Small electronics workshops build prototypes and short runs of circuit boards, and placing the parts by hand is slow and uneven. They need a benchtop machine that picks surface-mount parts from tape, checks them and sets them on the board. Dealers install and support it, so a technician must be able to exchange the electrical equipment on the customer's bench without disturbing the working axes.

The machine takes pneumatic 8 mm tape feeders of the Yamaha CL type and nozzles of the Juki 500 type, which customers already own. Workshop air at 0.5 MPa is available. The operator watches the work through closed covers, which stay up by themselves when opened. The axes may then move only in set-up mode. The emergency stop follows IEC 60947-5-1.

| Need | Target or limit |
|---|---|
| Yearly volume | 300 |
| Nozzles | 4, each turning to any angle; shank 9 mm, 10 mm long |
| Feeder slots | 60, every slot within reach of every nozzle |
| Feeder interface | 16.2 mm wide; pick point 66 mm above its seat |
| Circuit boards | 50 × 50 to 350 × 240 mm |
| Loose parts | one matrix tray, 136 × 200 mm |
| Tallest part | 5 mm, carried over parts of 5 mm |
| Heaviest part | 10 g, on a large nozzle |
| Placement | within ±0.1 mm |
| Head speed | 800 mm/s across, 700 mm/s front to back, reached within 30 mm; slower with heavy parts |
| Size, covers closed, no feeders | 1,350 × 1,000 × 700 mm |
| Mass with five feeders | 160 kg |
| Supply | 230 V, 250 W |

**Design reasoning**

**1. Sixty slots set the layout.** A feeder is 16.2 wide, so I pitch the slots at 17. One row of 60 needs 59 × 17 = 1,003 of head travel, plus the spread of the nozzles. The shafts, carriage and housings add about 580, so that machine is far wider than 1,350. I use two banks of 30, front and rear, with the board between them. Moving the board under a head that only crosses would bring back the single row. It would also shake parts that lie in wet paste. So board and feeders stand still, and a bridge carries the head over them.

**2. Travel follows from the outermost slots.** With nozzles 30 apart, X needs 29 × 17 + 90 = 583. It gets 600, which leaves 8.5 at each end. The pick lines lie 468 apart and Y travels 518.5, with 45 spare in front and 5.5 behind.

**3. Round shafts carry the bridge.** Profile rails need long machined seats and stay straight only if those are. Shafts need four posts.
- Y has two 16 mm shafts, 780 apart. I estimate the bridge at 7 kg and the head at 3.5 kg. With the head at one end, one shaft carries about 65 N over 691 mm. It sags 0.17 mm with rigidly clamped ends (FL³/192EI) and 0.67 mm with free ends. The truth lies between, and the sprung nozzle tips take it up.
- X has two 20 mm shafts. Even if one carried the whole head, it would sag 0.05 to 0.18 mm.
- The left Y posts are dowelled to the deck. The bridge, run from end to end, sets the right ones, so two sets of dowels never fight.

**4. Both ends of the bridge are driven.** Reaching 700 mm/s in 30 mm takes 10.5 × 0.7² / 0.06 = 86 N. Driving one side only would put about 45 N m of racking on the bridge, while the bushings in an end block are only 61 apart. One motor therefore turns a 10 mm cross shaft under the deck, with a belt at each side. With the head at the right, that belt pulls 53 N and the shaft's twist lets it lag 0.05 mm. At rest only friction keeps a little of that lag.
- Y: 2.0 N m on a 60 mm-a-turn pulley, rated at 125 N against 86 N.
- X: 3.5 × 0.8² / 0.06 = 37 N against a rated 75 N from a 1.2 N m motor. The belt is set to 45 N a strand, so the slack strand stays tight.
- Both motors have 4,000-count encoders: 60 / 4,000 = 0.015 mm a count.

**5. Two motors lift four nozzles.** Four 42 mm motors side by side are 169 wide, and the head cover is 130. Instead, each of two motors turns a rocker. One way it presses one slide down, the other way its partner. The price is that the two nozzles of a pair can't dip together.
- The rollers sit at a radius of 22, so a 20 stroke takes 65 degrees.
- Spring and placing force ask at most (6.2 + 3) × 22 = 0.20 N m, against a rated 0.28.
- A raised slide weighs about 1.3 N and its spring pulls 3 N, so it stays up without power or a brake.
- Raised tips are 18 above the board. That leaves 8 between a carried and a placed part of 5, and 2 of stroke for the sprung tip.

**6. Each spindle is its own motor shaft.** A belt to each spindle would add pulleys, backlash and a separate path for vacuum. A 20 mm hollow-shaft motor fits the 30 pitch and lets the air through. Three balls under an elastic band draw the nozzle's shank into a brass holder, so nozzles change by hand. At 0.6 bar the 3.2 bore holds 8.0 mm² × 0.06 = 0.48 N, against 0.10 N for 10 g. With friction of 0.3 that part slips sideways at about 11 m/s², so heavy parts run at reduced acceleration.

**7. The feeders hang from the deck.** Pick height must agree with board height, so both banks hang from the plate that carries the gantry. Each 16 mm feeder plate is dowelled to the deck and has a pin hole, latch hole and air port per slot. Rests on the cabinet walls, slotted for height, support the plates' ends. The valves are 18 wide and can't follow a 17 pitch. They stand at 18.4 on a manifold below, and their elbows turn toward the ports.

**8. The board is clamped from two edges.** It lies on 2 mm ledges, against a stop in the front rail. The rear rail slides on two rods, and springs on two more press it on with 6 N each. Its sleeves are locked once for a board size. After that a finger pushes the rail back to change boards.

**9. A stiff deck rests on a welded cabinet.** Welding pulls sheet and tube out of true. The 14 mm aluminium deck therefore touches only twelve pads, which are milled level after welding. The cabinet's rim stays 1.5 below it.

**10. The electrics are a drawer.** Supplies, drives, pumps and control board sit on one tray that slides out to the right. Mains, the two large motors and air plug into a panel at its end, and the rest into the control board beside it. The stop button drops a relay that cuts 36 V drive power and the switched 24 V. The button's second contact cuts the step inputs of the X and Y drives.

A corrugated hose brings the lines to the bridge, and a drag chain takes them on to the head. The 40-core trunk cable bends no tighter than R33. That is 3 diameters at rest, and in the moving chain it has about 4.5, so its maker must allow both.

**Making, at 300 a year**
- Cabinet, housings and lids: laser-cut, bent and welded steel, with no moulds to fill. Sheet of 1.2 to 3 mm holds few threads, so most screws go into pressed-in nuts.
- Posts, blocks, carriage, head plate, slides and rockers: milled 6061-T6, with related bores and faces cut in one set-up.
- Shafts: bar sold hardened and ground, cut to length.
- Manifolds: sawn from extrusion, then ported.
- Edges of deck and sheet: deburred after cutting and broken by 0.2 to 0.5 mm, since hands and cables pass them.
- Bought: motors, bushings, guides, belts, valves, pumps, supplies, cameras, struts and feeders.

**Assembly and service**
1. Weld the cabinet, mill and tap the pads, coat it and fit the feet.
2. Fill the drawer on the bench and slide it in.
3. On the bench, build board clamp, head, bridge, gantry and Y drive onto the deck. The posts are screwed from below.
4. Lower the deck and fix it with twelve M6 screws.
5. Slide in both feeder banks, then dowel and screw them.
6. Fit the filter regulator and housings, then beam, lids and cables. The bays close once all is plugged in. Test earthing and the stop circuit, calibrate, and latch in the feeders.

To exchange the electrics, pull out the mains lead, open both bays, unplug at the right, undo two screws at each end and draw the tray out to the right.

**Check against the brief**
The model that follows doesn't have the safety switches on the lids, the feeder guards or the delayed relay yet, and they hold up its release.
- 300 a year: capacity to be confirmed with the shops.
- Nozzles and 60 slots: met; every nozzle reaches every slot, with 583 of 600 travel in X and 468 of 518.5 in Y. Each turns 180 degrees either way, and its holder takes a 9 mm shank 10 long.
- Feeder interface: met; 0.8 mm stays free between neighbours, and the pick point, 66 above the plate, is level with the board.
- Boards: met for 50 × 50 to 350 × 240; the clamp takes up to 387 × 274 mm and closes to a depth of 8.
- Matrix tray: partly met. Only the first nozzle reaches every pocket; the others miss columns on the left. Question to the buyer: is it enough if the operator puts the nozzle for loose parts in the first holder?
- Part height: met. A carried part of 5 clears the rail's thumb screws by 7.5 mm, and by 6.6 with the most sag.
- 10 g: met for lifting; sideways grip to be tested.
- Checking parts: one camera looks up from the deck and one down from the head; what they recognise is to be tested.
- ±0.1 mm: to be tested. With free shaft ends, sag tilts the bridge by about 0.0012 near a large board's edge. The lowered tips, 82 below the shafts, then shift 0.1 mm, so calibration must correct that first.
- Speed: force suffices by calculation; motor torque at 800 rpm to be tested.
- Size: met, 1,187 × 901 × 608 mm over screw heads, stop button and hinges, against 1,350 × 1,000 × 700.
- Mass: estimated at 141 kg, though adding up every piece and cable gives about 153 kg; to be weighed.
- Supply: 230 V met; 250 W to be measured.
- Emergency stop: to be tested; the bought button's certificate must name the standard.
- Exchange of electrics: the axes stay untouched; access to be tested, since the innermost plugs lie about 215 mm inside the bay.
- Covers: missed. The struts give about 15 N m against 6; to be tested, as is the view through the windows in lids and sides. The lid switches act through the controller, not the stop relay, so one fault there could let the axes run under an open lid. Safety switches on both lids must open the stop circuit itself; in set-up mode only a hold-to-run button may bridge them, at reduced speed. A safety assessment has to settle the switches, that speed and how it is watched. Under the closed lids a hand still gets in over the feeder plates, where 220 mm are open, and reaches the head, so guards must close that gap down to the feeders and across empty slots. It has to be worked out how feeders are then exchanged, and how to close the way from below, through the 56 mm between feeder plate and deck.

Weak spots I accept or must watch:
- X and Y have no brake and coast into buffers. With a lid open they could strike a hand, so a safety relay must make the controller brake both axes at once, and its delayed contacts then switch the stop relay and the step inputs; the delay is to be tested.
- The drag chain passes the housing by only 8 mm at the ends of travel. It has to be tried there at full speed, and the rims of arch and lid made shallower if they touch.
- The hose needs slack: at the rearmost bridge position, deck and clip lie about 450 mm apart. It is therefore clipped with the bridge pushed right back and a loose bend left in it. Whether that bend stays clear of belt and housing when the bridge is in front is to be tested.
- There are 44 sizes of cap, button, pan and set screw.

design.py (build123d, millimetres) builds the pieces and their assembly, and ends with product, the parts list, where each made piece names the folder of its shop programs. Its other words: bodies: what moves as one, the first standing still; joins: how the copies of a body hold; joints: a tree, each at 0 in the pose drawn; stops: copies that meet at the end of a range; loops: pins that close a linkage; couples: gears, screws, belts and cables; followers: pushed along until they touch; springs: their two ends; cables: drawn only; order: each copy with the way it comes from, and how far; show: about six seconds of the product at work; yearly: how many are made in a year; spec: the ratings, loads, sizes and flows of such a product; drives: what moves each axis; tools: tool points with their payload. Part 1 of 5:

FILE: design.py
"""Benchtop pick and place machine with four nozzles and two banks of 30 feeder slots."""

import math
from collections import defaultdict
from contextlib import contextmanager
from functools import cache

from build123d import *


# ---- Cabinet, frame and deck
LENGTH, DEPTH, HEIGHT = 1180, 870, 600
HALF_X, HALF_Y = LENGTH / 2, DEPTH / 2
CENTRE_X = -12  # middle of the gantry and of both feeder banks
BASE_Z, DECK_Z, DECK_T = 40, 246, 14
DECK_TOP = DECK_Z + DECK_T
SHELL_TOP, WELD_ROOM = DECK_Z - 1.5, 2.5  # the deck lies on its pads alone, and machined parts keep clear of welded sheet
THICK, THIN, BEND_R = 2, 1.5, 2  # sheet gauges and the inside radius of every bend
SEAM = 0.5
RECESS_HALF, NOTCH_HALF, CHEEK_TAB_X = 337, 262, 276
FRONT_NOTCH_Y, REAR_NOTCH_Y = -274, 166
FOOT_X, FOOT_Y, FOOT_D = 532, 365, 55
TUBE_W, TUBE_H, TUBE_WALL, TUBE_R = 50, 25, 2, 3  # inner frame
PAD_L, PAD_W, PAD_T = 40, 20, 10
SILL_L, CROSS_RAIL_L = 2 * FOOT_Y - PAD_L, 2 * FOOT_X + TUBE_W
FLOOR_Z = BASE_Z + THICK
SILL_TOP = FLOOR_Z + TUBE_H
RAIL_Z = DECK_Z - PAD_T - TUBE_W
RAIL_YS = (FRONT_NOTCH_Y + THICK + TUBE_H / 2, REAR_NOTCH_Y - THICK - TUBE_H / 2)
HANGER_X = 287  # deck screws beside the notches, from the middle
DECK_SCREWS = [(x, y) for x in (-FOOT_X, CENTRE_X - HANGER_X, CENTRE_X + HANGER_X, FOOT_X) for y in RAIL_YS]
CORNER_SCREWS = [(x, y) for x in (-FOOT_X, FOOT_X) for y in (-332, 332)]  # on posts under the deck's four wings
GROMMET_OUT, GROMMET_Z, GROMMET_D = 112, 115, 30
BAY_Y, BAY_Z, BAY_W, BAY_H, BAY_LAP = -62, 133, 384, 98, 14
BAY_SCREWS = [(u * (BAY_W + BAY_LAP) / 2, v * (BAY_H / 2 - 5)) for u in (-1, 1) for v in (-1, 1)]
SWITCH_POCKET, INLET_POCKET, POCKET_DEEP = (-371, 113, 74, 70), (305, 120, 130, 80), 28  # y, z, width, height
SWITCH_SCREWS, INLET_SCREWS = [(-18, 0), (18, 0)], [(-20, 0), (20, 0)]
INLET_AT = (-10, 0)  # in its pocket, clear of the corner post
CABINET_EARTHS, DECK_EARTH = {"inlet": (-45, -26), "tray": (-45, -2), "deck": (-45, 22)}, (480, 90)  # a stud for each wire in the inlet pocket, and a screw under the deck
REGULATOR_Y, REGULATOR_Z, REGULATOR_SCREWS = 385, 190, [(-19, 0), (19, 0)]
HOSE_HOLE, PANEL_HOLE, LIGHT_HOLE = (480, -30), (480, -330), (CENTRE_X, -212)  # cable ways through the deck
WAY_D, HOSE_WAY_D, HOSE_D, TRUNK_D = 34, 46, 28.5, 11
TRUNK_BEND = 3  # the trunk cable's radius at rest, in diameters
BARB_DS = {3: 2.5, 4: 3.2}  # for air tubes 3 x 2 and 4 x 2.5
SPARE_HOLES = [(x, y) for x in (-150, -50, 50, 250) for y in (-150, -50, 50, 110)]

# ---- Electrical tray, a drawer that slides out through the right bay
TRAY_Y, TRAY_W, TRAY_D, TRAY_LIP = -58, 1110, 360, 15
RUNNER, RUNNER_WALL, RUNNER_Y = 25, 1.5, 165
TRAY_Z = SILL_TOP + RUNNER
TRAY_SCREWS = [(x, v * (RUNNER_Y - RUNNER / 2 - PAD_W / 2)) for x in (-FOOT_X, FOOT_X) for v in (-1, 1)]
MOTION_BOARD, MOTION_AT = (130, 200), (430, 30)
MOTION_HOLES = [(x, y) for x in (-60, 60) for y in (-95, 0, 95)]
STANDOFF_H, BOARD_T = 10, 1.6
BIG_SUPPLY, BIG_SUPPLY_AT, BIG_SUPPLY_HOLES = (215, 115, 30), (-20, -100), [(x, y) for x in (-75, 75) for y in (-25, 25)]
SMALL_SUPPLY, SMALL_SUPPLY_AT, SMALL_SUPPLY_HOLES = (159, 97, 30), (8, 90), [(-39, 0), (39, 0)]
DRIVES_AT, DRIVE_HOLES = [(245, -52), (245, 70)], [(0, -56), (0, 56)]
PUMPS_AT, PUMP_HOLES = [(-270, y) for y in (-100, -10, 80)], [(-25, -25), (25, 25)]
RELAY_AT, RELAY_HOLES = (440, -125), [(-30, 0), (30, 0)]
SUPPLY_THREAD = 3  # the most that a screw may enter a supply of the LRS-350 or LRS-150 pattern
TRAY_EARTHS = {"panel": (130, -147), "drive supply": (130, -102), "36 V minus": (130, -70), "control supply": (130, 83), "24 V minus": (130, 118)}
PLUG_PANEL, PLUG_PANEL_X, PLUG_Z = (20, 254, 34), 524, 19
PLUG_PANEL_SCREWS = [(-11, y) for y in (-91, -24, 44)]
PLUGS = {  # place along the panel, and socket
    "mains": (-110, "Mains socket"), "y motor": (-72, "Motor socket"), "y encoder": (-46, "Encoder socket"), "x motor": (-5, "Motor socket"), "x encoder": (24, "Encoder socket"),
    "air 1": (64, "Air union"), "air 2": (88, "Air union"), "air 3": (112, "Air union"),
}
SOCKET_THREADS, SOCKET_IN, SOCKET_OUT = {"Mains socket": 20, "Motor socket": 16, "Encoder socket": 16, "Air union": 12}, 16, 32
MOTION_SOCKETS = {
    "supply": (-40, -88), "relay": (-12, -88), "stop": (14, -88), "panel": (36, -88),
    "y drive": (-56, -62), "x drive": (-56, -42), "front bank": (-56, -20), "rear bank": (-56, 20),
    "pump 1": (-56, 40), "pump 2": (-56, 52), "pump 3": (-56, 64), "ring light": (-56, 76), "head": (0, 90),
    "drive power": (56, -82), "lamp": (56, -70), "front lid": (56, -56), "rear lid": (56, -42), "y home": (56, -28), "x home": (56, -14),
}
SOCKET_H = 8

# ---- Housings, beam and lids
LEFT_INNER, RIGHT_INNER = -392, 380
KNEE_Z, SLOPE_RUN = 470, 100
SLOPE = math.degrees(math.atan2(HEIGHT - KNEE_Z, SLOPE_RUN))
ARCH_T, ARCH_LEG, ARCH_LIP, ARCH_HOLE = 3, 20, 56, (0, 554)
SLOPE_RIM = 8  # of arches and lids; with X and Y both at their ends the drag chain passes it by 8
FOOT_FLANGE = 22
WALL_SCREW_YS, ROOF_HOLE, HOOD_TAB = (-300, 0, 300), 10, 16
SIDE_WINDOW, SIDE_WINDOW_Z, PANE_T, PANE_LAP, PANE_HOLE = (410, 124), 389, 3, 14, 4
LID_WINDOW = (484, 84)
SCREEN_X, SCREEN, SCREEN_STUDS = 486, (155, 87), [(x, y) for x in (-90, 90) for y in (-40, 40)]
FILM_T = 0.5
STOP_PANEL, STOP_PANEL_AT, STOP_AT, USB_AT = (165, 72), (492, 305), (535, 311), (436, 310)
USB_STUDS = [(0, -15), (0, 15)]
LID_X, LID_W = (LEFT_INNER + RIGHT_INNER) / 2, RIGHT_INNER - LEFT_INNER - 4
HINGE_Y, HINGE_UP, HINGE_X, LID_GAP = 75, 4, 175, 2
HINGE_HOLES = [(-13, 18), (13, 18)]
LID_OPEN, LID_T, LID_DEEP, LID_BORDER, LID_LIP = 50, 1.2, 15, 37, 34
BEAM_TAB, BEAM_SCREWS = 44, [(y, z) for y in (-50, 0, 50) for z in (-18, -35)]
LAMP_STUDS = [(-290, 0), (290, 0)]
LAMP_SLOT = 5  # the lamp has a round hole at its lead, and a slot at its far end
STRUT_LOW, STRUT_HIGH, STRUT_IN = (-298, 569), (-82, -28), 13  # on the arch; on the lid, from its hinge
BRACKET_HOLES = [(0, -17), (0, 17)]
LID_STOP_Y = -322
LID_SWITCH_AT, LID_SWITCH_POST = (-105, 560), 15  # each stands on a post, clear of the steel arch and under the flat of the lid's cheek

# ---- Y axis
Y_SPAN, Y_SHAFT_D, Y_SHAFT_Z = 390, 16, 364
POST_W, POST_L, POST_H, POST_FOOT = 30, 60, 132, (10, 20)
POST_YS, POST_SCREW = (-370, 381), 18
POST_DOWELS, DOWEL_D = [(14, -20), (14, 20)], 8
POST_CLAMP_Z, BUFFER_X, BUFFER_Z = 121, 9, 125
BELT_W, BELT_T, BELT_PITCH, PULLEY_R, FLANGE_R = 15, 1.3, 3, 9.17, 12  # 3M belt, without its teeth, on 20 teeth
BACK_IDLER_R = 15  # the least that a steel-cord 3M belt may be bent backwards
MM_A_TURN = 60
BELT_OUT, IDLER_Z = 32, 346
SLEEVE_L, WHEEL_OUT, AXLE_SLOT = 25.5, 14, 18
AXLE_D, AXLE_FLANGE, AXLE_THREADS, AXLE_WASHER = 8, (24, 3), (11, 8.5), (5.3, 15, 2)
DRIVE_Y, DRIVE_Z, MID_IDLER, MID_L, MID_H, MID_SCREW = 30, 205, 26, 90, 80, 28
MID_IDLER_Z = 326
TENSION_SCREWS = [(-9, -8), (9, -8)]
CROSS_D, CROSS_ENDS = 10, (-445, 434)  # from the middle
COUPLING_D, COUPLING_L, COUPLING_HUB = 34, 36, 12
HANGER_T, HANGER_OUT, INNER_HANGER_X = 14, 4, 284  # bearing hangers: under the middle blocks, and further in
Y_MOTOR_X, MOUNT_T, MOUNT_SCREW = -490, 10, 20
NEMA23, NEMA17, NEMA8 = (57, 47.14, 38.1), (42.3, 31, 22), (20, 16, 15)  # frame, bolt square, pilot
NEMA23_SHAFT, NEMA17_SHAFT, NEMA8_SHAFT, SHAFT_CHAMFER = 21, 20, 17, 0.8
BUFFER_D, X_BUFFER_L, Y_BUFFER_L, FRONT_BUFFER_POST = 15, 15, 20, 20  # at full speed the head presses its buffer in by 5 and the bridge by 6.5
Y_HOME_AT = (-11.5, 111.5)  # upright on the right rear post; the chain trough passes 2 above it

# ---- Bridge: sizes from the front face of the end blocks and the height of the X shafts
BRIDGE_Y, BRIDGE_Z = 60, 404
BLOCK_W, BLOCK_L, BLOCK_LOW, BLOCK_TOP, BLOCK_STEP = 36, 105, -58, 14, (75, 4)
X_SHAFT_D, X_SHAFT_YS, X_SHAFT_IN = 20, (17, 61), 24
X_BELT_Y, X_BELT_Z, X_IDLER_IN, X_MOTOR_OUT = 94, 20, 4, 14
EAR_T, EAR_TOP, PLATE_T = 12, 30, 6
CARRIAGE_W, CARRIAGE_YS, CARRIAGE_H = 114, (-3, 80), 42
LM16, LM20 = (16, 28, 37), (20, 32, 42)  # ball bushings LM16UU and LM20UU
CLIP_T, CLIP_LAND, CLIP_GROOVE = 1.2, 2, {28: 29.4, 32: 33.7}  # DIN 472
SEAT = CLIP_LAND + CLIP_T + 0.1  # from a face to the bushing behind its circlip
Y_SPACER = (22, LM16[1] - 0.2, round(BLOCK_L - 2 * (SEAT + LM16[2]) - 0.1, 1))  # bore, outside, length
X_SPACER = (25, LM20[1] - 0.2, round(CARRIAGE_W - 2 * (SEAT + LM20[2]) - 0.1, 1))
CLAMP_W, CLAMP_L, CLAMP_T, CLAMP_SCREWS = 27, 43, 6, [(x, y) for x in (-10.5, 10.5) for y in (-15, 15)]
CLAMP_CHANNEL, TOOTH_GAP = (BELT_W + 0.5, BELT_T - 0.1), (BELT_W + 1.5, 2, 1.25)
TOOTH_YS = [(k + 0.5) * BELT_PITCH for k in range(-7, 7)]
Y_CLAMP_Y, TAB_TOP = 39, -32
MOTOR_PLATE_SCREWS, MOTOR_PLATE_PINS = [(-8, -12), (10, -12)], [(-11, -20), (13, -20)]
TROUGH_Z, TROUGH_END, TROUGH_SCREW_Z, TROUGH_SCREWS = -7, 373, -18, (-403, -394, 412, 426)
HOSE_BRACKET_SCREWS, HOSE_STEP, HOSE_CLIP_AT, HOSE_CLIP_SCREWS, HOSE_CLIP_H = [(-12, -5.5), (12, -5.5)], 23, (48, 24), [(0, -21.5), (0, 21.5)], 20
X_HOME_AT, X_HOME_SUNK, X_FLAG = (4, 40), 3, 79  # a finger on the head passes 3 above the switch
CHAIN_Y, CHAIN_PITCH, CHAIN_H, CHAIN_W, CHAIN_START = 136, 34, 24, 26, -55
CHAIN_FLAT, CHAIN_BEND, CHAIN_UPPER = 8, 5, 3  # links on the trough, in the bend and above
CHAIN_RISE = CHAIN_PITCH / math.sin(math.pi / 2 / CHAIN_BEND)
LOOM_DROP = (360, 350)  # where the loom turns down from the hose and into the trough, beyond the reach of the head's cables
CHAIN_SCREWS = [(CHAIN_PITCH / 2, y) for y in (-5, 5)]

# ---- Head: sizes from its middle, in the bridge's y and z
HEAD_X, X_TRAVEL = -202, 600
HEAD_PLATE_T, HEAD_PLATE_ZS = 7, (-97, 84)
HEAD_FACE = CARRIAGE_YS[0] - HEAD_PLATE_T
HEAD_SCREWS, HEAD_DOWELS = [(x, z) for x in (-30, 30) for z in (-17, 17)], [(-45, 17), (45, 17)]
HEAD_SLOT = (6, 4.05)  # the left dowel locates the head plate; the right one only squares it, in a slot along the line of both
COVER_W, COVER_FRONT, COVER_REAR, COVER_LOW, COVER_KNEE, COVER_TOP, COVER_RUN = 130, -52, 109, -64, 67, 96, 37
COVER_SCREW_ZS, COVER_HOLES = (-49, 11), [(12 * k + 11, 8) for k in range(-3, 4)]  # the holes: across, and up the slope
NOZZLE_PITCH, NOZZLE_Y, TIP_Z = 30, -33, -104
NOZZLE_XS = [(k - 1.5) * NOZZLE_PITCH for k in range(4)]
Z_RAIL_ZS, Z_RAIL_SCREWS, Z_RAIL_W, Z_CAR_W, Z_CAR_L, Z_CAR_H = (-88, 17), (5, 35, 65, 95), 7, 17, 30.8, 8  # MGN7H
Z_CAR_HOLES = [(x, z) for x in (-6, 6) for z in (-6.5, 6.5)]
Z_CAR_Z = Z_RAIL_ZS[1] - 5 - Z_CAR_L / 2
RIB_W, RIB_H = 3, 1  # datum edges for rails and cars
SLIDE_W, SLIDE_T, SPINDLE_Z = 26, 4, -52
HEEL_H, HEEL_OUT, HEEL_GROOVE, SLIDE_STOP = 8, 6.5, (8, 4), (20, 7)
ROCKER_Z, ROCKER_R, ROLLER_D, Z_STROKE = 46, 22, 10, 20
ROCKER_SWING = math.degrees(math.asin(Z_STROKE / ROCKER_R))
SPRING_Y, SPRING_ZS, SPRING_D, SPRING_WIRE, SPRING_NECK = -30, (10, 74), 7, 0.7, 2.4
SPRING_L, SPRING_FREE, SPRING_COILS = SPRING_ZS[1] - SPRING_ZS[0] - SPRING_NECK, 48, 52  # hooked round both necks it pulls 3 to 6.2 N, which is 650 MPa in the hooks
POST_D, POST_NECK_L, POST_HEAD, POST_THREADS = 5, 7.4, 2, (6, 3.5)  # spring posts; the lower one's tip stays clear of the car
FORK_Z = 78
HOLDER_D, HOLDER_ZS, HOLDER_PASSAGE = 13, (-85, -59), 2.5
SHANK_D, SHANK_L = 9, 10  # Juki 500 nozzle
GLAND_OVER, GLAND_W, GLAND_DOWN, GLAND_UP = 1.6, 1.3, 8.3, 8  # grooves for O-rings of 1 mm cord, from the holder's top and foot
BALL_D, BALL_AT, BALL_LIP, BALL_TURNS, BAND_BORE, BAND_W = 2.5, (5.42, 3.5), (2.3, 4.9), (90, 210, 330), 12.6, 4  # ball lock
RAIL_STOP_T, STOP_BAR_SCREWS = 5, (-8, 8)
DOWN_CAMERA_Z, DOWN_CAMERA_SCREWS = -42, [(0, -8), (0, 8)]
MAST_Y, MAST_SCREWS = 79, [(-18, 43), (2, 43)]
MAST_TOP = TROUGH_Z + CHAIN_RISE
INLET_XS = (16, 24, 32)  # two vacuum lines and the blow line
HEAD_BOARD, HEAD_BOARD_Z, HEAD_BOARD_HOLES = (110, 50), 62, [(x, y) for x in (-50, 50) for y in (-20, 20)]
HEAD_SOCKETS = {
    "nozzle 4": (-42, 8), "rocker b": (-30, 8), "fork b": (-19, 8), "nozzle 3": (-8, 8),
    "nozzle 2": (8, 8), "fork a": (19, 8), "rocker a": (30, 8), "nozzle 1": (42, 8), "trunk": (-20, -10), "valves": (28, -10),
}
HEAD_VALVE_SCREWS = [(-31, 56), (31, 56)]

# ---- Feeder banks: sizes from the middle of the notch's edge and the top of the feeder plate
BANK_Z, SLOTS, SLOT_PITCH, VALVE_PITCH = 216, 30, 17, 18.4
SLOT_XS = [(k - (SLOTS - 1) / 2) * SLOT_PITCH for k in range(SLOTS)]
VALVE_XS = [(k - (SLOTS - 1) / 2) * VALVE_PITCH for k in range(SLOTS)]
PLATE_YS, FEEDER_PLATE_T = (-161, -56), 16
PIN_Y, PORT_Y, LATCH_Z, PICK_Y, PICK_Z = -73, -148, -8, -14, 66
SEAL_W, SEAL_T, SEAL_SUNK, SEAL_ROOM = 8, 2, 1.7, 2
LATCH_REACH, LATCH_T, LATCH_H = -135, 2, 8  # the feeder's wedges under the plate
SPACER_W, SPACER_YS, SPACER_SCREW_YS, SPACER_PIN_X, SPACER_PIN_YS = 36, (-156, -60), (-144, -72), 268, (-144, -108, -72)
BANK_DOWEL_Y = -108
MANIFOLD_HALF, MANIFOLD_YS, MANIFOLD_ZS = 287, (-146, -117, -88), (-119, -91, -64)
GUARD_T, GUARD_SCREWS, MANIFOLD_LOW = 16, [(-138, -98), (-138, -112)], -110
GALLERY, MANIFOLD_SCREWS = (-97.5, -85), [(-110, -102), (-95, -102)]
VALVE, VALVE_Z, VALVE_SCREWS = (18, 24, 25), -78.5, [(-4.5, 9), (4.5, -9)]
OUTLET_X, OUTLET_Y = 3, -109
CHEEK_T, CHEEK_SCREW_YS = 12, (-128, -95)
REST, REST_Y, REST_SCREW_ZS = (10, 24, 46), -147, (-28, -50)
VALVE_BOARD, VALVE_BOARD_Z, VALVE_BOARD_OFF = (552, 62), -49, 5
VALVE_BOARD_HOLES = [(x, -22) for x in (-264, -132, 0, 132, 264)]
VALVE_SOCKET_Y, BANK_SOCKET = 9, (-250, 23)
VALVE_BOARD_BACK = MANIFOLD_YS[2] + VALVE_BOARD_OFF + BOARD_T
STAY_L, STAY_W, STAY_T, STAY_XS = 476, 8, 10, [4 * SLOT_PITCH * k for k in (-3, -1, 1, 3)]
STAY_BOARD_HOLES = [(116 * k, 27) for k in range(-2, 3)]
STAY_SCREWS = [(x, VALVE_BOARD_BACK + STAY_W / 2) for x in STAY_XS]
FRONT_FEEDERS, REAR_FEEDERS = {0: "Black", 3: "Blue"}, {16: "Blue", 13: "Black", 10: "Black"}  # slot: handle
FEEDER_W, SPROCKET_AT, SPROCKET_R, REEL_AT, REEL_D = 12, (-28, 42), 19, (-372, 4), 178

# ---- Board clamp, upward camera and trays
CLAMP_X, CLAMP_RAIL_L, RAIL_TOP, LEDGE = 31, 404, 24, 2
FRONT_RAIL_YS, REAR_RAIL_T, FRONT_RAIL_SCREWS = (-203, -193), 12, (-185, 0, 185)
ROD_D, ROD_Z, ROD_XS, ROD_POST_Y, ROD_POST_T, ROD_POST_SCREW = 6, 12, (-162, -112, 112, 162), 152, 14, 11
ROD_POST_FOOT, ROD_CLAMP_Z, ROD_SEAT = 6, 19.5, 4
SLEEVE_XS, BUSHING_XS, LM6 = ROD_XS[::2], ROD_XS[1::2], (6, 12, 35)  # long ball bushings LM6LUU
REAR_RAIL_LOW, RAIL_BEVEL, RAIL_FLOAT = 3, (16, 12), (-1, 9)
RAIL_SLEEVE_DS, RAIL_SLEEVE_NOSE, RAIL_SLEEVE_HEAD = (6.2, 8, 10, 14), 2, 10  # bore, in the rail, in the spring, head
RAIL_SPRING_D, RAIL_SPRING_WIRE, RAIL_SPRING_COILS, RAIL_SPRING_FREE, RAIL_SPRING_L = 12, 0.8, 12, 75, 46  # 6 N each on the board
WORK_BOARD, WORK_X = (190, 94), -59
BOARD_STOP_X = WORK_X - WORK_BOARD[0] / 2 - CLAMP_X
REAR_RAIL_Y = FRONT_RAIL_YS[1] + WORK_BOARD[1] - 2 * LEDGE
EYE_Y, EYE_HOOD, EYE_SCREWS, EYE_CAMERA_SCREWS = -232, (70, 58, 23), [(-29, 22), (29, 22)], [(-19, 0), (19, 0)]
POCKET_BAR, POCKET_BAR_X, POCKET_BAR_SCREWS = (190, 54, 22), 118, (-50, 32)
CHIP_TRAY, CHIP_TRAY_AT, CHIP_TRAY_UP = (136, 200, 7), (-288, -41), 16  # a large nozzle on the first spindle reaches every pocket
FINGER, FINGER_TIP, FINGER_SLOT, THUMB_SCREW_OUT = (62, 11, 5), 6, (32, 34), 28  # the slot's middle and length, from the post
TRAY_POST_D, TRAY_POST_LIP, TRAY_CORNER = 12, 4, 2
FINGER_ANGLES = {(-1, -1): 197, (1, -1): -57, (1, 1): 65, (-1, 1): 115}  # by the tray's corner

# ---- Screw holes
PITCH = {2: 0.4, 3: 0.5, 4: 0.7, 5: 0.8, 6: 1, 8: 1.25, 10: 1.5}
CLEAR = {2: 2.4, 3: 3.4, 4: 4.5, 5: 5.5, 6: 6.6, 8: 9, 10: 11}
CLINCH = {3: (4.2, 6.3, 1.5), 4: (5.4, 7.9, 2), 5: (6.4, 8.7, 2)}  # self-clinching nuts: hole, body, height
SINK = {3: (6.5, 3.5), 4: (7.5, 4.5), 5: (9.5, 5.5), 6: (11, 6.5)}  # counterbore, depth
LEAD_IN = 0.5

CUT = Mode.SUBTRACT
ACROSS = {"X": Plane.YZ, "Y": Plane.XZ, "Z": Plane.XY}  # outlines and spots are (y, z), (x, z) and (x, y)


# ======== Features


def across(axis, at):
    """The sketch plane square to an axis, at that coordinate."""
    return ACROSS[axis].offset(-at if axis == "Y" else at)


def outline(corners):
    """A face through corners (u, v) or (u, v, radius)."""
    face = Face(Wire.make_polygon([c[:2] for c in corners]))
    for u, v, radius in (c for c in corners if len(c) == 3):
        face = face.fillet_2d(radius, [min(face.vertices(), key=lambda p: math.hypot(p.X - u, p.Y - v))])
    return face


def oblong(u, v, w, h, radius=0):
    return [(u + a * w / 2, v + b * h / 2, radius)[: 3 if radius else 2] for a, b in ((-1, -1), (1, -1), (1, 1), (-1, 1))]


def prism(axis, corners, start, end, mode=Mode.ADD):
    face = corners if isinstance(corners, Face) else outline(corners)
    extrude(across(axis, start).location * face, amount=end - start, dir=[float(axis == a) for a in "XYZ"], mode=mode)


def block(x0, x1, y0, y1, z0, z1, mode=Mode.ADD):
    with Locations(((x0 + x1) / 2, (y0 + y1) / 2, (z0 + z1) / 2)):
        Box(abs(x1 - x0), abs(y1 - y0), abs(z1 - z0), mode=mode)


def rounds(axis, spots, d, start, end, mode=Mode.ADD):
    with Locations(across(axis, (start + end) / 2)), Locations(*[tuple(spot) for spot in spots]):
        Cylinder(d / 2, abs(end - start), mode=mode)


def holes(axis, spots, d, start, end):
    rounds(axis, spots, d, start, end, CUT)


def tapped(axis, spots, m, face, depth):
    """Blind threads, with the tap drill three pitches deeper."""
    holes(axis, spots, m, face, face + depth)
    holes(axis, spots, round(m - PITCH[m], 1), face, face + depth + math.copysign(3 * PITCH[m], depth))


def clinch_holes(axis, spots, m, start, end):
    holes(axis, spots, CLINCH[m][0], start, end)


def sunk(axis, spots, m, face, depth):
    """Clearance holes, counterbored for cap screws."""
    holes(axis, spots, CLEAR[m], face, face + depth)
    holes(axis, spots, SINK[m][0], face, face + math.copysign(SINK[m][1], depth))


def slots(axis, spots, length, width, start, end, angle=0):
    with BuildSketch(across(axis, start), mode=Mode.PRIVATE) as slot:
        with Locations(*spots):
            SlotOverall(length, width, rotation=angle)
    extrude(slot.sketch, amount=end - start, dir=[float(axis == a) for a in "XYZ"], mode=CUT)


def turned(profile, mode=Mode.ADD):
    """A profile of (radius, z) turned about Z."""
    revolve(Plane.XZ.location * outline(profile), Axis.Z, mode=mode)


def lead_in(axis, spots, d, face, way, size=LEAD_IN):
    """A 45 degree chamfer at the mouth of a bore that runs from face toward way."""
    wide, narrow = d / 2 + size, d / 2
    with Locations(across(axis, face + way * size / 2)), Locations(*spots):
        Cone(*((wide, narrow) if (way > 0) == (axis != "Y") else (narrow, wide)), size, mode=CUT)


def dowel_holes(axis, spots, d, face, depth):
    """Reamed blind, with the drill half a diameter deeper."""
    way = math.copysign(1, depth)
    holes(axis, spots, d, face, face + depth)
    holes(axis, spots, d - 0.2, face, face + depth + way * d / 2)
    lead_in(axis, spots, d, face, way)


def blind_bore(axis, spots, d, face, depth):
    """A shaft's end stops on its flat floor; the reamer ends 0.5 short of it."""
    way = math.copysign(1, depth)
    holes(axis, spots, d, face, face + depth - way * 0.5)
    holes(axis, spots, d - 0.2, face, face + depth)
    lead_in(axis, spots, d, face, way)


def hexagon(flats, u=0, v=0):
    return [(u + flats / math.sqrt(3) * math.cos(k * math.pi / 3), v + flats / math.sqrt(3) * math.sin(k * math.pi / 3)) for k in range(6)]


def square(pitch, u=0, v=0):
    return oblong(u, v, pitch, pitch)


def shifted(spots, u, v):
    return [(u + a, v + b) for a, b in spots]


def beside(line, t):
    """The polyline that runs t to the left of line."""
    ways = [Vector(b[0] - a[0], b[1] - a[1]).normalized() for a, b in zip(line, line[1:])]
    normals = [Vector(-w.Y, w.X) for w in (ways[0], *ways, ways[-1])]
    return [tuple(Vector(*p[:2]) + (m + n) * (t / (1 + m.dot(n))))[:2] for p, m, n in zip(line, normals, normals[1:])]


def folded(line, t, radius=BEND_R):
    """The section of a bent sheet that lies to the left of line."""
    left = [(b[0] - a[0]) * (c[1] - b[1]) > (b[1] - a[1]) * (c[0] - b[0]) for a, b, c in zip(line, line[1:], line[2:])]
    side = lambda points, outer: [points[0], *((*p, radius + t * (turn == outer)) for p, turn in zip(points[1:], left)), points[-1]]
    return side(line, True) + side(beside(line, t), False)[::-1]


def belt_section(wheels):
    """A belt round wheels (u, v, side), counter-clockwise; side is -1 where a wheel runs on its back."""
    def loop(out):
        circles = [(Vector(u, v), out + (PULLEY_R if side > 0 else -BACK_IDLER_R - BELT_T)) for u, v, side in wheels]
        runs = []
        for (a, r), (b, s) in zip(circles, circles[1:] + circles[:1]):
            heading = math.atan2(b.Y - a.Y, b.X - a.X) + math.asin((r - s) / (b - a).length)
            right = Vector(math.sin(heading), -math.cos(heading))
            runs.append((a + right * r, b + right * s))
        arcs = [Edge.make_tangent_arc(q, q - p, after[0]) for (p, q), after in zip(runs, runs[1:] + runs[:1])]
        return Wire([edge for run, arc in zip(runs, arcs) for edge in (Edge.make_line(*run), arc)])
    return Face(loop(BELT_T), [loop(0)])


def pane_screws(window, count):
    w, h = window
    return [(w * (k / (count - 1) - 0.5), v * (h + PANE_LAP) / 2) for k in range(count) for v in (-1, 1)]


def hood_line():
    """The housings' outer side profile, from the rear foot over the top to the front foot."""
    half = [(HALF_Y, DECK_TOP), (HALF_Y, KNEE_Z), (HALF_Y - SLOPE_RUN, HEIGHT)]
    return half + [(-y, z) for y, z in half[::-1]]


def lid_line():
    """The closed lid's outer profile, from its hinge."""
    front = HINGE_Y - HALF_Y
    knee = KNEE_Z - HEIGHT - HINGE_UP
    return [(-LID_GAP, -HINGE_UP), (front + SLOPE_RUN, -HINGE_UP), (front, knee), (front, knee - LID_LIP)]


def rim_meets(line, depth):
    """Where the rim of the slope line[1:3] meets the level that lies depth under the top."""
    top = max(z for _, z in line)
    y, z = beside(line, SLOPE_RIM)[1]
    return (y + math.copysign(1, y) * (z - top + depth) * SLOPE_RUN / (HEIGHT - KNEE_Z), top - depth)


def on_slope(x, y, z):
    """The frame in the middle of a front slope: x across, y up the slope, z outward."""
    return Pos(x, y - HALF_Y + SLOPE_RUN / 2, z + (KNEE_Z + HEIGHT) / 2) * Rot(SLOPE, 0, 0)


def bank_spots(spots):
    """Where spots of the left and right end of both banks lie on the deck."""
    return [(CENTRE_X + s * x, edge + way * y) for x, y in spots for s in (-1, 1) for edge, way in ((FRONT_NOTCH_Y, 1), (REAR_NOTCH_Y, -1))]


SCREEN_FRAME = on_slope(SCREEN_X, 0, 0)
LID_PANE_FRAME = on_slope(0, HINGE_Y, -HEIGHT - HINGE_UP)
SHAFT_XS = (CENTRE_X - Y_SPAN, CENTRE_X + Y_SPAN)
POST_SCREWS = [(x, y + v) for x in SHAFT_XS for y in POST_YS for v in (-POST_SCREW, POST_SCREW)]
DATUM_DOWELS = [p for y in POST_YS for p in shifted(POST_DOWELS, SHAFT_XS[0], y)]  # the left shaft is the datum; the bridge, run from end to end, sets the right one
BANK_DOWELS = bank_spots([(HANGER_X, BANK_DOWEL_Y)])
MID_SCREWS = [(CENTRE_X + s * (Y_SPAN + HANGER_OUT), DRIVE_Y + v) for s in (-1, 1) for v in (-MID_SCREW, MID_SCREW)]
INNER_HANGER_SCREWS = [(CENTRE_X + s * INNER_HANGER_X, DRIVE_Y + v) for s in (-1, 1) for v in (-MID_SCREW, MID_SCREW)]
TRAY_POSTS = {(u, v): (CHIP_TRAY_AT[0] + u * (CHIP_TRAY[0] / 2 - TRAY_CORNER), CHIP_TRAY_AT[1] + v * (CHIP_TRAY[1] / 2 - TRAY_CORNER)) for u, v in FINGER_ANGLES}
FINGERS = [Pos(*TRAY_POSTS[corner]) * Rot(0, 0, angle) for corner, angle in FINGER_ANGLES.items()]
THUMB_SCREWS = [tuple((finger * Pos(THUMB_SCREW_OUT, 0)).position)[:2] for finger in FINGERS]
MOUNT_SCREWS = [(Y_MOTOR_X + MOUNT_T / 2, DRIVE_Y + v) for v in (-MOUNT_SCREW, MOUNT_SCREW)]
FLANGE_HOLE = FOOT_FLANGE - 8
ROD_POST_SCREWS = [(CLAMP_X + x + u, ROD_POST_Y) for x in ROD_XS for u in (-ROD_POST_SCREW, ROD_POST_SCREW)]
CHAIN_END_X = CENTRE_X + CHAIN_START - (CHAIN_FLAT - CHAIN_UPPER) * CHAIN_PITCH - HEAD_X


def wall_screws(s):
    return [(s * (HALF_X - FLANGE_HOLE), y) for y in WALL_SCREW_YS]


def hood_screws(s):
    """In the tabs that reach out under the arch."""
    return [((LEFT_INNER if s < 0 else RIGHT_INNER) - s * HOOD_TAB / 2, v * (HALF_Y - FLANGE_HOLE)) for v in (-1, 1)]


# ======== Cabinet and frame


def pod(s):
    """One side of the cabinet, a tray with welded corners and a low inner lip; s is -1 on the left and 1 on the right."""
    inner, outer, corner = CENTRE_X + s * RECESS_HALF, s * HALF_X, BEND_R + THICK
    (x0, top0), (x1, top1) = walls = sorted(((inner, SILL_TOP), (outer, SHELL_TOP)))
    with BuildPart() as part:
        prism("Y", folded([(x0, top0), (x0, BASE_Z), (x1, BASE_Z), (x1, top1)], THICK), corner - HALF_Y, HALF_Y - corner)
        prism("X", folded([(-HALF_Y, SHELL_TOP), (-HALF_Y, BASE_Z), (HALF_Y, BASE_Z), (HALF_Y, SHELL_TOP)], THICK), x0 + corner, x1 - corner)
        for (x, top), way in zip(walls, (1, -1)):
            block(x, x + way * THICK, THICK + SEAM - HALF_Y, HALF_Y - THICK - SEAM, BASE_Z + corner + 1, top)
        for y in (-HALF_Y, HALF_Y - THICK):
            block(x0, x1, y, y + THICK, BASE_Z + corner + 1, SHELL_TOP)
        block(CENTRE_X + s * CHEEK_TAB_X, inner, -HALF_Y, THICK - HALF_Y, BANK_Z + WELD_ROOM, SHELL_TOP)
        holes("Z", [(s * FOOT_X, y) for y in (-FOOT_Y, FOOT_Y)], CLEAR[10], BASE_Z, FLOOR_Z)
        side = sorted((outer - s * THICK, outer))
        prism("X", oblong(BAY_Y, BAY_Z, BAY_W, BAY_H, 2), *side, CUT)  # the left bay, for the Y motor and the pumps
        clinch_holes("X", shifted(BAY_SCREWS, BAY_Y, BAY_Z), 4, *side)
        if s > 0:
            for opening in (SWITCH_POCKET, INLET_POCKET):
                prism("X", oblong(*opening, 2), *side, CUT)
    return part.part


def recess_wall(edge, way, *more_nuts):
    """Closes a pod toward the feeder recess, from the belly's edge outward."""
    with BuildPart() as part:
        block(-THICK / 2, THICK / 2, edge - way * THICK, way * (HALF_Y - THICK), SILL_TOP, SHELL_TOP)
        holes("X", [(edge + way * GROMMET_OUT, GROMMET_Z)], GROMMET_D, -THICK, THICK)
        clinch_holes("X", [*((edge - way * REST_Y, BANK_Z + z) for z in REST_SCREW_ZS), *more_nuts], 4, -THICK, THICK)
    return part.part


def make_front_recess_wall():
    return recess_wall(FRONT_NOTCH_Y, -1)


def make_rear_recess_wall():
    return recess_wall(REAR_NOTCH_Y, 1, *shifted(REGULATOR_SCREWS, REGULATOR_Y, REGULATOR_Z))


def make_left_pod():
    return pod(-1)


def make_right_pod():
    return pod(1)


def make_belly():
    with BuildPart() as part:
        prism("X", folded([(FRONT_NOTCH_Y, SHELL_TOP), (FRONT_NOTCH_Y, BASE_Z), (REAR_NOTCH_Y, BASE_Z), (REAR_NOTCH_Y, SHELL_TOP)], THICK), -RECESS_HALF, RECESS_HALF)
        slots("Y", [(x, z) for x in range(-240, 241, 120) for z in (80, 92, 104)], 90, 5, REAR_NOTCH_Y - THICK, REAR_NOTCH_Y)  # vents
    return part.part


def pocket(w, h):
    """A shallow box that is welded behind an opening in the cabinet's side."""
    u, v = w / 2 + THICK + BEND_R, h / 2 + THICK + BEND_R
    with BuildPart() as part:
        prism("Y", folded([(-u, POCKET_DEEP), (-u, 0), (u, 0), (u, POCKET_DEEP)], THICK), -h / 2, h / 2)
        prism("X", folded([(-v, POCKET_DEEP), (-v, 0), (v, 0), (v, POCKET_DEEP)], THICK), -w / 2, w / 2)
    return part.part


def make_switch_pocket():
    with BuildPart() as part:
        add(pocket(*SWITCH_POCKET[2:]))
        holes("Z", [(0, 0)], 10.5, 0, THICK)
        holes("Z", SWITCH_SCREWS, CLEAR[4], 0, THICK)
    return part.part


def make_inlet_pocket():
    with BuildPart() as part:
        add(pocket(*INLET_POCKET[2:]))
        prism("Z", oblong(*INLET_AT, 28, 32, 2), 0, THICK, CUT)  # IEC 60320 C14 inlet with fuse drawer
        clinch_holes("Z", shifted(INLET_SCREWS, *INLET_AT), 3, 0, THICK)
        holes("Z", CABINET_EARTHS.values(), 4, 0, THICK)
    return part.part


def make_bay_cover():
    with BuildPart() as part:
        prism("Z", oblong(0, 0, BAY_W + 2 * BAY_LAP, BAY_H + BAY_LAP, 4), 0, THIN)
        holes("Z", BAY_SCREWS, CLEAR[4], 0, THIN)
        slots("Z", [(x, 0) for x in range(-150, 151, 15)], 60, 4, 0, THIN, 90)  # vents
    return part.part


def frame_tube(length, w=TUBE_W, h=TUBE_H, wall=TUBE_WALL):
    with BuildPart() as part:
        prism("Z", oblong(0, 0, w, h, TUBE_R), -length / 2, length / 2)
        prism("Z", oblong(0, 0, w - 2 * wall, h - 2 * wall, TUBE_R - wall), -length / 2, length / 2, CUT)
    return part.part


def make_sill():
    return frame_tube(SILL_L)


def make_tray_runner():
    return frame_tube(CROSS_RAIL_L, RUNNER, RUNNER, RUNNER_WALL)


def make_upright():
    with BuildPart() as part:
        add(frame_tube(RAIL_Z - SILL_TOP))
        holes("Y", [(0, 0)], CLEAR[3], TUBE_H / 2 - TUBE_WALL, TUBE_H / 2)  # vent for welding
    return part.part


def make_corner_post():
    return frame_tube(DECK_Z - PAD_T - SILL_TOP)


def make_cross_rail():
    return frame_tube(CROSS_RAIL_L)


def make_deck_pad():
    """Faced and tapped after welding, all in one set-up."""
    with BuildPart() as part:
        block(-PAD_L / 2, PAD_L / 2, -PAD_W / 2, PAD_W / 2, 0, PAD_T)
        holes("Z", [(0, 0)], 6, 0, PAD_T)
    return part.part


def make_foot_pad():
    with BuildPart() as part:
        block(-TUBE_W / 2, TUBE_W / 2, -PAD_L / 2, PAD_L / 2, 0, PAD_T)
        holes("Z", [(0, 0)], 10, 0, PAD_T)
    return part.part


def make_electrical_tray():
    half = TRAY_D / 2
    with BuildPart() as part:
        prism("X", folded([(-half, TRAY_LIP), (-half, 0), (half, 0), (half, TRAY_LIP)], THIN), -TRAY_W / 2, TRAY_W / 2)
        holes("Z", TRAY_SCREWS, CLEAR[6], 0, THIN)
        holes("Z", shifted(BIG_SUPPLY_HOLES, *BIG_SUPPLY_AT), CLEAR[4], 0, THIN)
        holes("Z", shifted(SMALL_SUPPLY_HOLES, *SMALL_SUPPLY_AT), CLEAR[3], 0, THIN)
        clinch_holes("Z", shifted(MOTION_HOLES, *MOTION_AT) + tray_threads() + shifted(PLUG_PANEL_SCREWS, PLUG_PANEL_X, 0), 3, 0, THIN)
        holes("Z", TRAY_EARTHS.values(), 4, 0, THIN)
    return part.part


def make_plug_panel():
    """Its outer face is x = 0. What comes from cabinet and deck plugs in here or on the motion board, both inside the right bay."""
    foot, length, height = PLUG_PANEL
    with BuildPart() as part:
        prism("Y", folded([(-foot, 0), (0, 0), (0, height)], THIN), -length / 2, length / 2)
        holes("Z", PLUG_PANEL_SCREWS, CLEAR[3], 0, THIN)
        for y, kind in PLUGS.values():
            holes("X", [(y, PLUG_Z)], SOCKET_THREADS[kind] + 0.5, -THIN, 0)
    return part.part


def tray_threads():
    return [p for at in DRIVES_AT for p in shifted(DRIVE_HOLES, *at)] + [p for at in PUMPS_AT for p in shifted(PUMP_HOLES, *at)] + shifted(RELAY_HOLES, *RELAY_AT)


def make_deck():
    left, right = CENTRE_X - NOTCH_HALF, CENTRE_X + NOTCH_HALF
    with BuildPart() as part:
        prism("Z", [(-HALF_X, -HALF_Y), (left, -HALF_Y), (left, FRONT_NOTCH_Y, 7), (right, FRONT_NOTCH_Y, 7), (right, -HALF_Y), (HALF_X, -HALF_Y),
                    (HALF_X, HALF_Y), (right, HALF_Y), (right, REAR_NOTCH_Y, 7), (left, REAR_NOTCH_Y, 7), (left, HALF_Y), (-HALF_X, HALF_Y)], 0, DECK_T)
        sunk("Z", DECK_SCREWS + CORNER_SCREWS + bank_spots([(HANGER_X, y) for y in SPACER_SCREW_YS]), 6, DECK_T, -DECK_T)
        sunk("Z", bank_spots([(SPACER_PIN_X, y) for y in SPACER_PIN_YS]), 3, DECK_T, -DECK_T)
        sunk("Z", MOUNT_SCREWS, 5, DECK_T, -DECK_T)
        holes("Z", POST_SCREWS + MID_SCREWS, CLEAR[6], 0, DECK_T)
        holes("Z", [(CLAMP_X + x, sum(FRONT_RAIL_YS) / 2) for x in FRONT_RAIL_SCREWS] + shifted(EYE_SCREWS, CENTRE_X, EYE_Y), CLEAR[4], 0, DECK_T)
        holes("Z", [p for s in (-1, 1) for p in wall_screws(s) + hood_screws(s)], 5, 0, DECK_T)
        holes("Z", INNER_HANGER_SCREWS, 6, 0, DECK_T)
        holes("Z", [*SPARE_HOLES, *THUMB_SCREWS, DECK_EARTH], 4, 0, DECK_T)
        holes("Z", ROD_POST_SCREWS + shifted(EYE_CAMERA_SCREWS, CENTRE_X, EYE_Y), 3, 0, DECK_T)
        holes("Z", [(CENTRE_X, EYE_Y)], 24, 0, DECK_T)
        holes("Z", DATUM_DOWELS + BANK_DOWELS, DOWEL_D, 0, DECK_T)
        lead_in("Z", DATUM_DOWELS + BANK_DOWELS, DOWEL_D, DECK_T, -1)
        holes("Z", [PANEL_HOLE], WAY_D, 0, DECK_T)
        holes("Z", [HOSE_HOLE], HOSE_WAY_D, 0, DECK_T)
        holes("Z", [LIGHT_HOLE], CLEAR[6], 0, DECK_T)
        for s in (-1, 1):  # ways for the Y belts
            prism("Z", oblong(CENTRE_X + s * (Y_SPAN + BELT_OUT), DRIVE_Y, 22, 44, 7), 0, DECK_T, CUT)
    return part.part


# ======== Housings, beam and lids


def hood(x0, x1, s):
    line, inner = hood_line(), x0 if s > 0 else x1
    with BuildPart() as part:
        prism("X", folded([(HALF_Y - FOOT_FLANGE, DECK_TOP), *line, (FOOT_FLANGE - HALF_Y, DECK_TOP)], THIN), x0, x1)
        for v in (-1, 1):  # the foot runs on under the arch, where a driver reaches its screw
            block(inner, inner - s * (ARCH_T + HOOD_TAB), v * (HALF_Y - FOOT_FLANGE), v * (HALF_Y - 6), DECK_TOP, DECK_TOP + THIN)
        holes("Z", hood_screws(s), CLEAR[5], DECK_TOP, DECK_TOP + THIN)
        holes("Z", wall_screws(s), ROOF_HOLE, HEIGHT - THIN, HEIGHT)  # for the driver
    return part.part


def make_left_hood():
    return hood(THIN - HALF_X, LEFT_INNER - ARCH_T, -1)


def make_right_hood():
    with BuildPart() as part:
        add(hood(RIGHT_INNER + ARCH_T, HALF_X - THIN, 1))
        with Locations(SCREEN_FRAME):
            Box(*SCREEN, 4 * THIN, mode=CUT)
            with Locations(*SCREEN_STUDS):
                Cylinder(1.5, 4 * THIN, mode=CUT)
        front = (-HALF_Y, THIN - HALF_Y)
        holes("Y", [STOP_AT], 22.5, *front)  # IEC 60947-5-1, 22 mm
        prism("Y", oblong(*USB_AT, 8, 16), *front, CUT)
        holes("Y", shifted(USB_STUDS, *USB_AT), 3, *front)
    return part.part


def end_outline():
    line = hood_line()
    return [line[0], *((*p, BEND_R + THIN) for p in line[1:-1]), line[-1]]

def make_side_wall():
    """Its outer face is x = 0, and the flange points to +x."""
    reach, corner = HALF_Y - FOOT_FLANGE - 4, BEND_R + THIN
    with BuildPart() as part:
        prism("X", end_outline(), 0, THIN)
        block(0, THIN, -reach - 2, reach + 2, DECK_TOP, DECK_TOP + corner + 1, CUT)
        prism("Y", folded([(0, DECK_TOP + 10), (0, DECK_TOP), (FOOT_FLANGE, DECK_TOP)], THIN), -reach, reach)
        holes("Z", [(FLANGE_HOLE, y) for y in WALL_SCREW_YS], CLEAR[5], DECK_TOP, DECK_TOP + THIN)
        prism("X", oblong(0, SIDE_WINDOW_Z, *SIDE_WINDOW, 20), 0, THIN, CUT)
        holes("X", shifted(pane_screws(SIDE_WINDOW, 3), 0, SIDE_WINDOW_Z), CLEAR[3], 0, THIN)
    return part.part


LID_STOPS = [(v * LID_STOP_Y, HEIGHT - LID_DEEP - 5) for v in (-1, 1)]
ARCH_NUTS = {4: shifted(BEAM_SCREWS, 0, HEIGHT) + LID_STOPS, 5: [(v * STRUT_LOW[0], STRUT_LOW[1]) for v in (-1, 1)]}


def make_arch():
    """The housing's inner rim, which carries beam, struts and lid stops."""
    leg, (y, lip) = HALF_Y - ARCH_LEG, rim_meets(hood_line(), ARCH_LIP)
    half = [(y, lip), (leg, lip - (leg - y) * (HEIGHT - KNEE_Z) / SLOPE_RUN), (leg, DECK_TOP)]
    with BuildPart() as part:
        prism("X", end_outline() + [(-u, z) for u, z in half[::-1]] + half, -ARCH_T / 2, ARCH_T / 2)
        block(-ARCH_T, ARCH_T, -HALF_Y, HALF_Y, DECK_TOP, DECK_TOP + THIN, CUT)
        holes("X", [ARCH_HOLE], CLEAR[4], -ARCH_T, ARCH_T)
        for m, spots in ARCH_NUTS.items():
            clinch_holes("X", spots, m, -ARCH_T, ARCH_T)
        holes("X", [(v * LID_SWITCH_AT[0], LID_SWITCH_AT[1]) for v in (-1, 1)], 3, -ARCH_T, ARCH_T)
    return part.part


def pane(window, count):
    with BuildPart() as part:
        prism("Z", oblong(0, 0, window[0] + 2 * PANE_LAP, window[1] + 2 * PANE_LAP, 4), 0, PANE_T)
        holes("Z", pane_screws(window, count), PANE_HOLE, 0, PANE_T)  # with room for the acrylic to expand
    return part.part


def make_side_pane():
    return pane(SIDE_WINDOW, 3)


def make_lid_pane():
    return pane(LID_WINDOW, 4)


def make_screen_overlay():
    with BuildPart() as part:
        prism("Z", oblong(0, 0, 204, 159, 3), 0, FILM_T)
        prism("Z", oblong(0, 0, *SCREEN, 1), 0, FILM_T, CUT)
    return part.part


def make_stop_overlay():
    u, v = STOP_PANEL_AT
    with BuildPart() as part:
        prism("Z", oblong(0, 0, *STOP_PANEL, 8), 0, FILM_T)
        holes("Z", shifted([STOP_AT], -u, -v), 22.5, 0, FILM_T)
        prism("Z", oblong(USB_AT[0] - u, USB_AT[1] - v, 8, 16), 0, FILM_T, CUT)
    return part.part


BEAM_NUTS = [(s * HINGE_X + x, w * (HINGE_Y - y)) for x, y in HINGE_HOLES for s in (-1, 1) for w in (-1, 1)]


def make_top_beam():
    u, v, corner = (RIGHT_INNER - LEFT_INNER) / 2, HINGE_Y - LID_GAP, BEND_R + THICK
    with BuildPart() as part:
        prism("X", folded([(v, -LID_DEEP), (v, 0), (-v, 0), (-v, -LID_DEEP)], THICK), corner - u, u - corner)
        prism("Y", folded([(u, -BEAM_TAB), (u, 0), (-u, 0), (-u, -BEAM_TAB)], THICK), corner - v, v - corner)
        holes("X", BEAM_SCREWS, CLEAR[4], -u, u)
        clinch_holes("Z", BEAM_NUTS, 4, -THICK, 0)
        holes("Z", LAMP_STUDS, 3, -THICK, 0)
    return part.part


def lid_hinge_holes():
    return [(s * HINGE_X + x, -y) for x, y in HINGE_HOLES for s in (-1, 1)]


def make_lid_skin():
    with BuildPart() as part:
        prism("X", folded(lid_line(), LID_T), -LID_W / 2, LID_W / 2)
        clinch_holes("Z", lid_hinge_holes(), 4, -HINGE_UP - LID_T, -HINGE_UP)
        extrude(LID_PANE_FRAME * outline(oblong(0, 0, *LID_WINDOW, 12)), amount=2 * THIN, both=True, mode=CUT)
        with Locations(LID_PANE_FRAME), Locations(*pane_screws(LID_WINDOW, 4)):
            Cylinder(CLEAR[3] / 2, 4 * THIN, mode=CUT)
    return part.part


def cheek_nuts(s):
    return [(s * (LID_W / 2 - STRUT_IN - 8), STRUT_HIGH[0] + y) for _, y in BRACKET_HOLES]


def lid_cheek(s):
    """The lid's side edge: a web under the skin, with a return along the bottom."""
    top, knee, low = beside(lid_line(), LID_T), beside(lid_line(), SLOPE_RIM)[2], rim_meets(lid_line(), LID_DEEP)
    edge, bottom = s * LID_W / 2, -HINGE_UP - LID_DEEP
    relief = bottom + BEND_R + THICK + 1
    line = [(edge, relief), (edge, bottom), (edge - s * LID_BORDER, bottom)]
    with BuildPart() as part:
        prism("X", [top[0], (*top[1], BEND_R), (*top[2], BEND_R), top[3], (top[3][0] + 3, top[3][1]), knee, low, (low[0], relief), (-LID_GAP, relief)], edge - s * THICK, edge)
        prism("Y", folded(line if s < 0 else line[::-1], THICK), low[0] + 2, -LID_GAP)
        clinch_holes("Z", cheek_nuts(s), 4, bottom, bottom + THICK)
    return part.part


def make_lid_border():
    """Carries the cheek's return on down the slope."""
    with BuildPart() as part:
        prism("Z", oblong(0, 0, LID_BORDER - THICK, 146), 0, THICK)
    return part.part


def make_left_lid_cheek():
    return lid_cheek(-1)


def make_right_lid_cheek():
    return lid_cheek(1)


def make_lid_rail():
    low, half = -HINGE_UP - LID_DEEP, LID_W / 2 - LID_BORDER
    with BuildPart() as part:
        prism("X", folded([(-LID_GAP - LID_BORDER, low), (-LID_GAP, low), (-LID_GAP, -HINGE_UP - LID_T)], THICK), -half, half)
        holes("Z", lid_hinge_holes(), 5.5, low, low + THICK)
    return part.part


# ======== Y axis


def make_y_post():
    """Slit shaft post with a slot for the idler axle; its foot points to +x, the machine's middle."""
    u, v, bore, axle = POST_W / 2, POST_L / 2, Y_SHAFT_Z - DECK_TOP, IDLER_Z - DECK_TOP
    with BuildPart() as part:
        prism("Y", [(-u, 0), (u + POST_FOOT[0], 0), (u + POST_FOOT[0], POST_FOOT[1]), (u, POST_FOOT[1]), (u, POST_H), (-u, POST_H)], -v, v)
        holes("Y", [(0, bore)], Y_SHAFT_D, -v, v)
        slots("X", [(0, axle)], AXLE_SLOT, AXLE_D + 0.2, -u, u)
        holes("Y", [(0, axle)], CLEAR[4], -v, v)
        block(-1, 1, -v, v, bore - 12, POST_H, CUT)
        holes("X", [(0, POST_CLAMP_Z)], CLEAR[5], 0, u)
        holes("X", [(0, POST_CLAMP_Z)], 5, -u, 0)
        tapped("X", [(y, Y_HOME_AT[1]) for y in (-Y_HOME_AT[0], Y_HOME_AT[0])], 3, u, -5)
        tapped("Z", [(0, -POST_SCREW), (0, POST_SCREW)], 6, 0, 14)
        dowel_holes("Z", POST_DOWELS, DOWEL_D, 0, 11)
        for way in (-1, 1):
            tapped("Y", [(BUFFER_X, BUFFER_Z), *shifted(TENSION_SCREWS, 0, axle)], 4, way * v, -way * 9)
            slots("Y", [(0, axle - 18)], 20, 4, way * v, way * (v - 3), 90)
            lead_in("Y", [(0, bore)], Y_SHAFT_D, way * v, -way)
    return part.part


def make_tension_plate():
    with BuildPart() as part:
        prism("Z", oblong(0, -3, POST_W, 22, 2), 0, ARCH_T)
        holes("Z", [(0, 0), *TENSION_SCREWS], CLEAR[4], 0, ARCH_T)
    return part.part


AXLE_L = POST_W - 1


def make_idler_axle():
    # Its flange lies on the post's outer face, z = 0, and bears the idler's tilt; the shank slides in the slot, and the tension screw pulls at its cross thread
    (d, h), r = AXLE_FLANGE, AXLE_D / 2
    with BuildPart() as part:
        turned([(0, -AXLE_L), (r - 0.5, -AXLE_L), (r, 0.5 - AXLE_L), (r, 0), (d / 2, 0), (d / 2, h - 0.5), (d / 2 - 0.5, h), (0, h)])
        tapped("Z", [(0, 0)], 5, h, -AXLE_THREADS[0])
        tapped("Z", [(0, 0)], 5, -AXLE_L, AXLE_THREADS[1])
        holes("Y", [(0, -POST_W / 2)], 4, -r, r)
    return part.part


def make_middle_block():
    """Carries the two idlers that lead the belt down through the deck; +x is outboard."""
    with BuildPart() as part:
        prism("X", [(-MID_L / 2, 0), (MID_L / 2, 0), (MID_L / 2, MID_H, 8), (-MID_L / 2, MID_H, 8)], -POST_W / 2, POST_W / 2)
        holes("X", [(y, MID_IDLER_Z - DECK_TOP) for y in (-MID_IDLER, MID_IDLER)], CLEAR[5], -POST_W / 2, POST_W / 2)
        tapped("Z", [(HANGER_OUT, y) for y in (-MID_SCREW, MID_SCREW)], 6, 0, 14)
    return part.part


def make_bearing_hanger():
    # Seat for a 6000 bearing, open toward +x
    top, u = DECK_Z - DRIVE_Z, HANGER_T / 2
    with BuildPart() as part:
        prism("X", [(-17, -18, 12), (17, -18, 12), (17, top - 15, 5.5), (35, top - 15), (35, top), (-35, top), (-35, top - 15), (-17, top - 15, 5.5)], -u, u)
        holes("X", [(0, 0)], 22, -u, u)
        holes("X", [(0, 0)], 26, u - 8, u)
        lead_in("X", [(0, 0)], 26, u, -1)
        holes("Z", [(0, -MID_SCREW), (0, MID_SCREW)], CLEAR[6], top - 15, top)
    return part.part


def make_y_motor_mount():
    # NEMA 23 face at x = 0
    top = DECK_Z - DRIVE_Z
    with BuildPart() as part:
        prism("X", [(-30, -30, 4), (30, -30, 4), (30, top), (-30, top)], 0, MOUNT_T)
        holes("X", [(0, 0)], NEMA23[2] + 0.1, 0, MOUNT_T)
        lead_in("X", [(0, 0)], NEMA23[2] + 0.1, 0, 1)
        holes("X", square(NEMA23[1]), 4, 0, MOUNT_T)
        tapped("Z", [(MOUNT_T / 2, y) for y in (-MOUNT_SCREW, MOUNT_SCREW)], 5, top, -10)
    return part.part


X_SHAFT_THREAD, ROD_THREAD = 16, 7


def shaft(d, length):
    with BuildPart() as part:
        Cylinder(d / 2, length, align=(Align.CENTER, Align.CENTER, Align.MIN))
        chamfer(part.edges().filter_by(GeomType.CIRCLE), SHAFT_CHAMFER)
    return part.part


Y_SHAFT_L = POST_YS[1] - POST_YS[0] + POST_L
X_SHAFT_L = 2 * (Y_SPAN - BLOCK_W / 2 + X_SHAFT_IN)
CROSS_L = CROSS_ENDS[1] - CROSS_ENDS[0]
CROSS_FLATS = [(-Y_SPAN - 23 - CROSS_ENDS[0], -Y_SPAN - 12 - CROSS_ENDS[0]), (Y_SPAN + 12 - CROSS_ENDS[0], Y_SPAN + 23 - CROSS_ENDS[0])]
ROD_L = ROD_POST_Y + ROD_POST_T / 2 - FRONT_RAIL_YS[1] + ROD_SEAT


def make_y_shaft():
    return shaft(Y_SHAFT_D, Y_SHAFT_L)


def make_x_shaft():
    with BuildPart() as part:
        add(shaft(X_SHAFT_D, X_SHAFT_L))
        tapped("Z", [(0, 0)], 8, 0, X_SHAFT_THREAD)
        tapped("Z", [(0, 0)], 8, X_SHAFT_L, -X_SHAFT_THREAD)
    return part.part


def make_cross_shaft():
    # Flats for the set screws of both pulleys
    with BuildPart() as part:
        add(shaft(CROSS_D, CROSS_L))
        for z0, z1 in CROSS_FLATS:
            block(CROSS_D / 2 - 0.5, CROSS_D, -CROSS_D, CROSS_D, z0, z1, CUT)
    return part.part


# ======== Bridge


def bushing_bore(axis, spots, bushing, start, end, span):
    """One bore for two bushings and their spacer, with circlip grooves for that span from its start."""
    d = bushing[1]
    holes(axis, spots, d, start, end)
    for face, way in ((start, 1), (start + span, -1)):
        holes(axis, spots, CLIP_GROOVE[d], face + way * CLIP_LAND, face + way * SEAT)
    lead_in(axis, spots, d, start, 1)
    lead_in(axis, spots, d, end, -1)
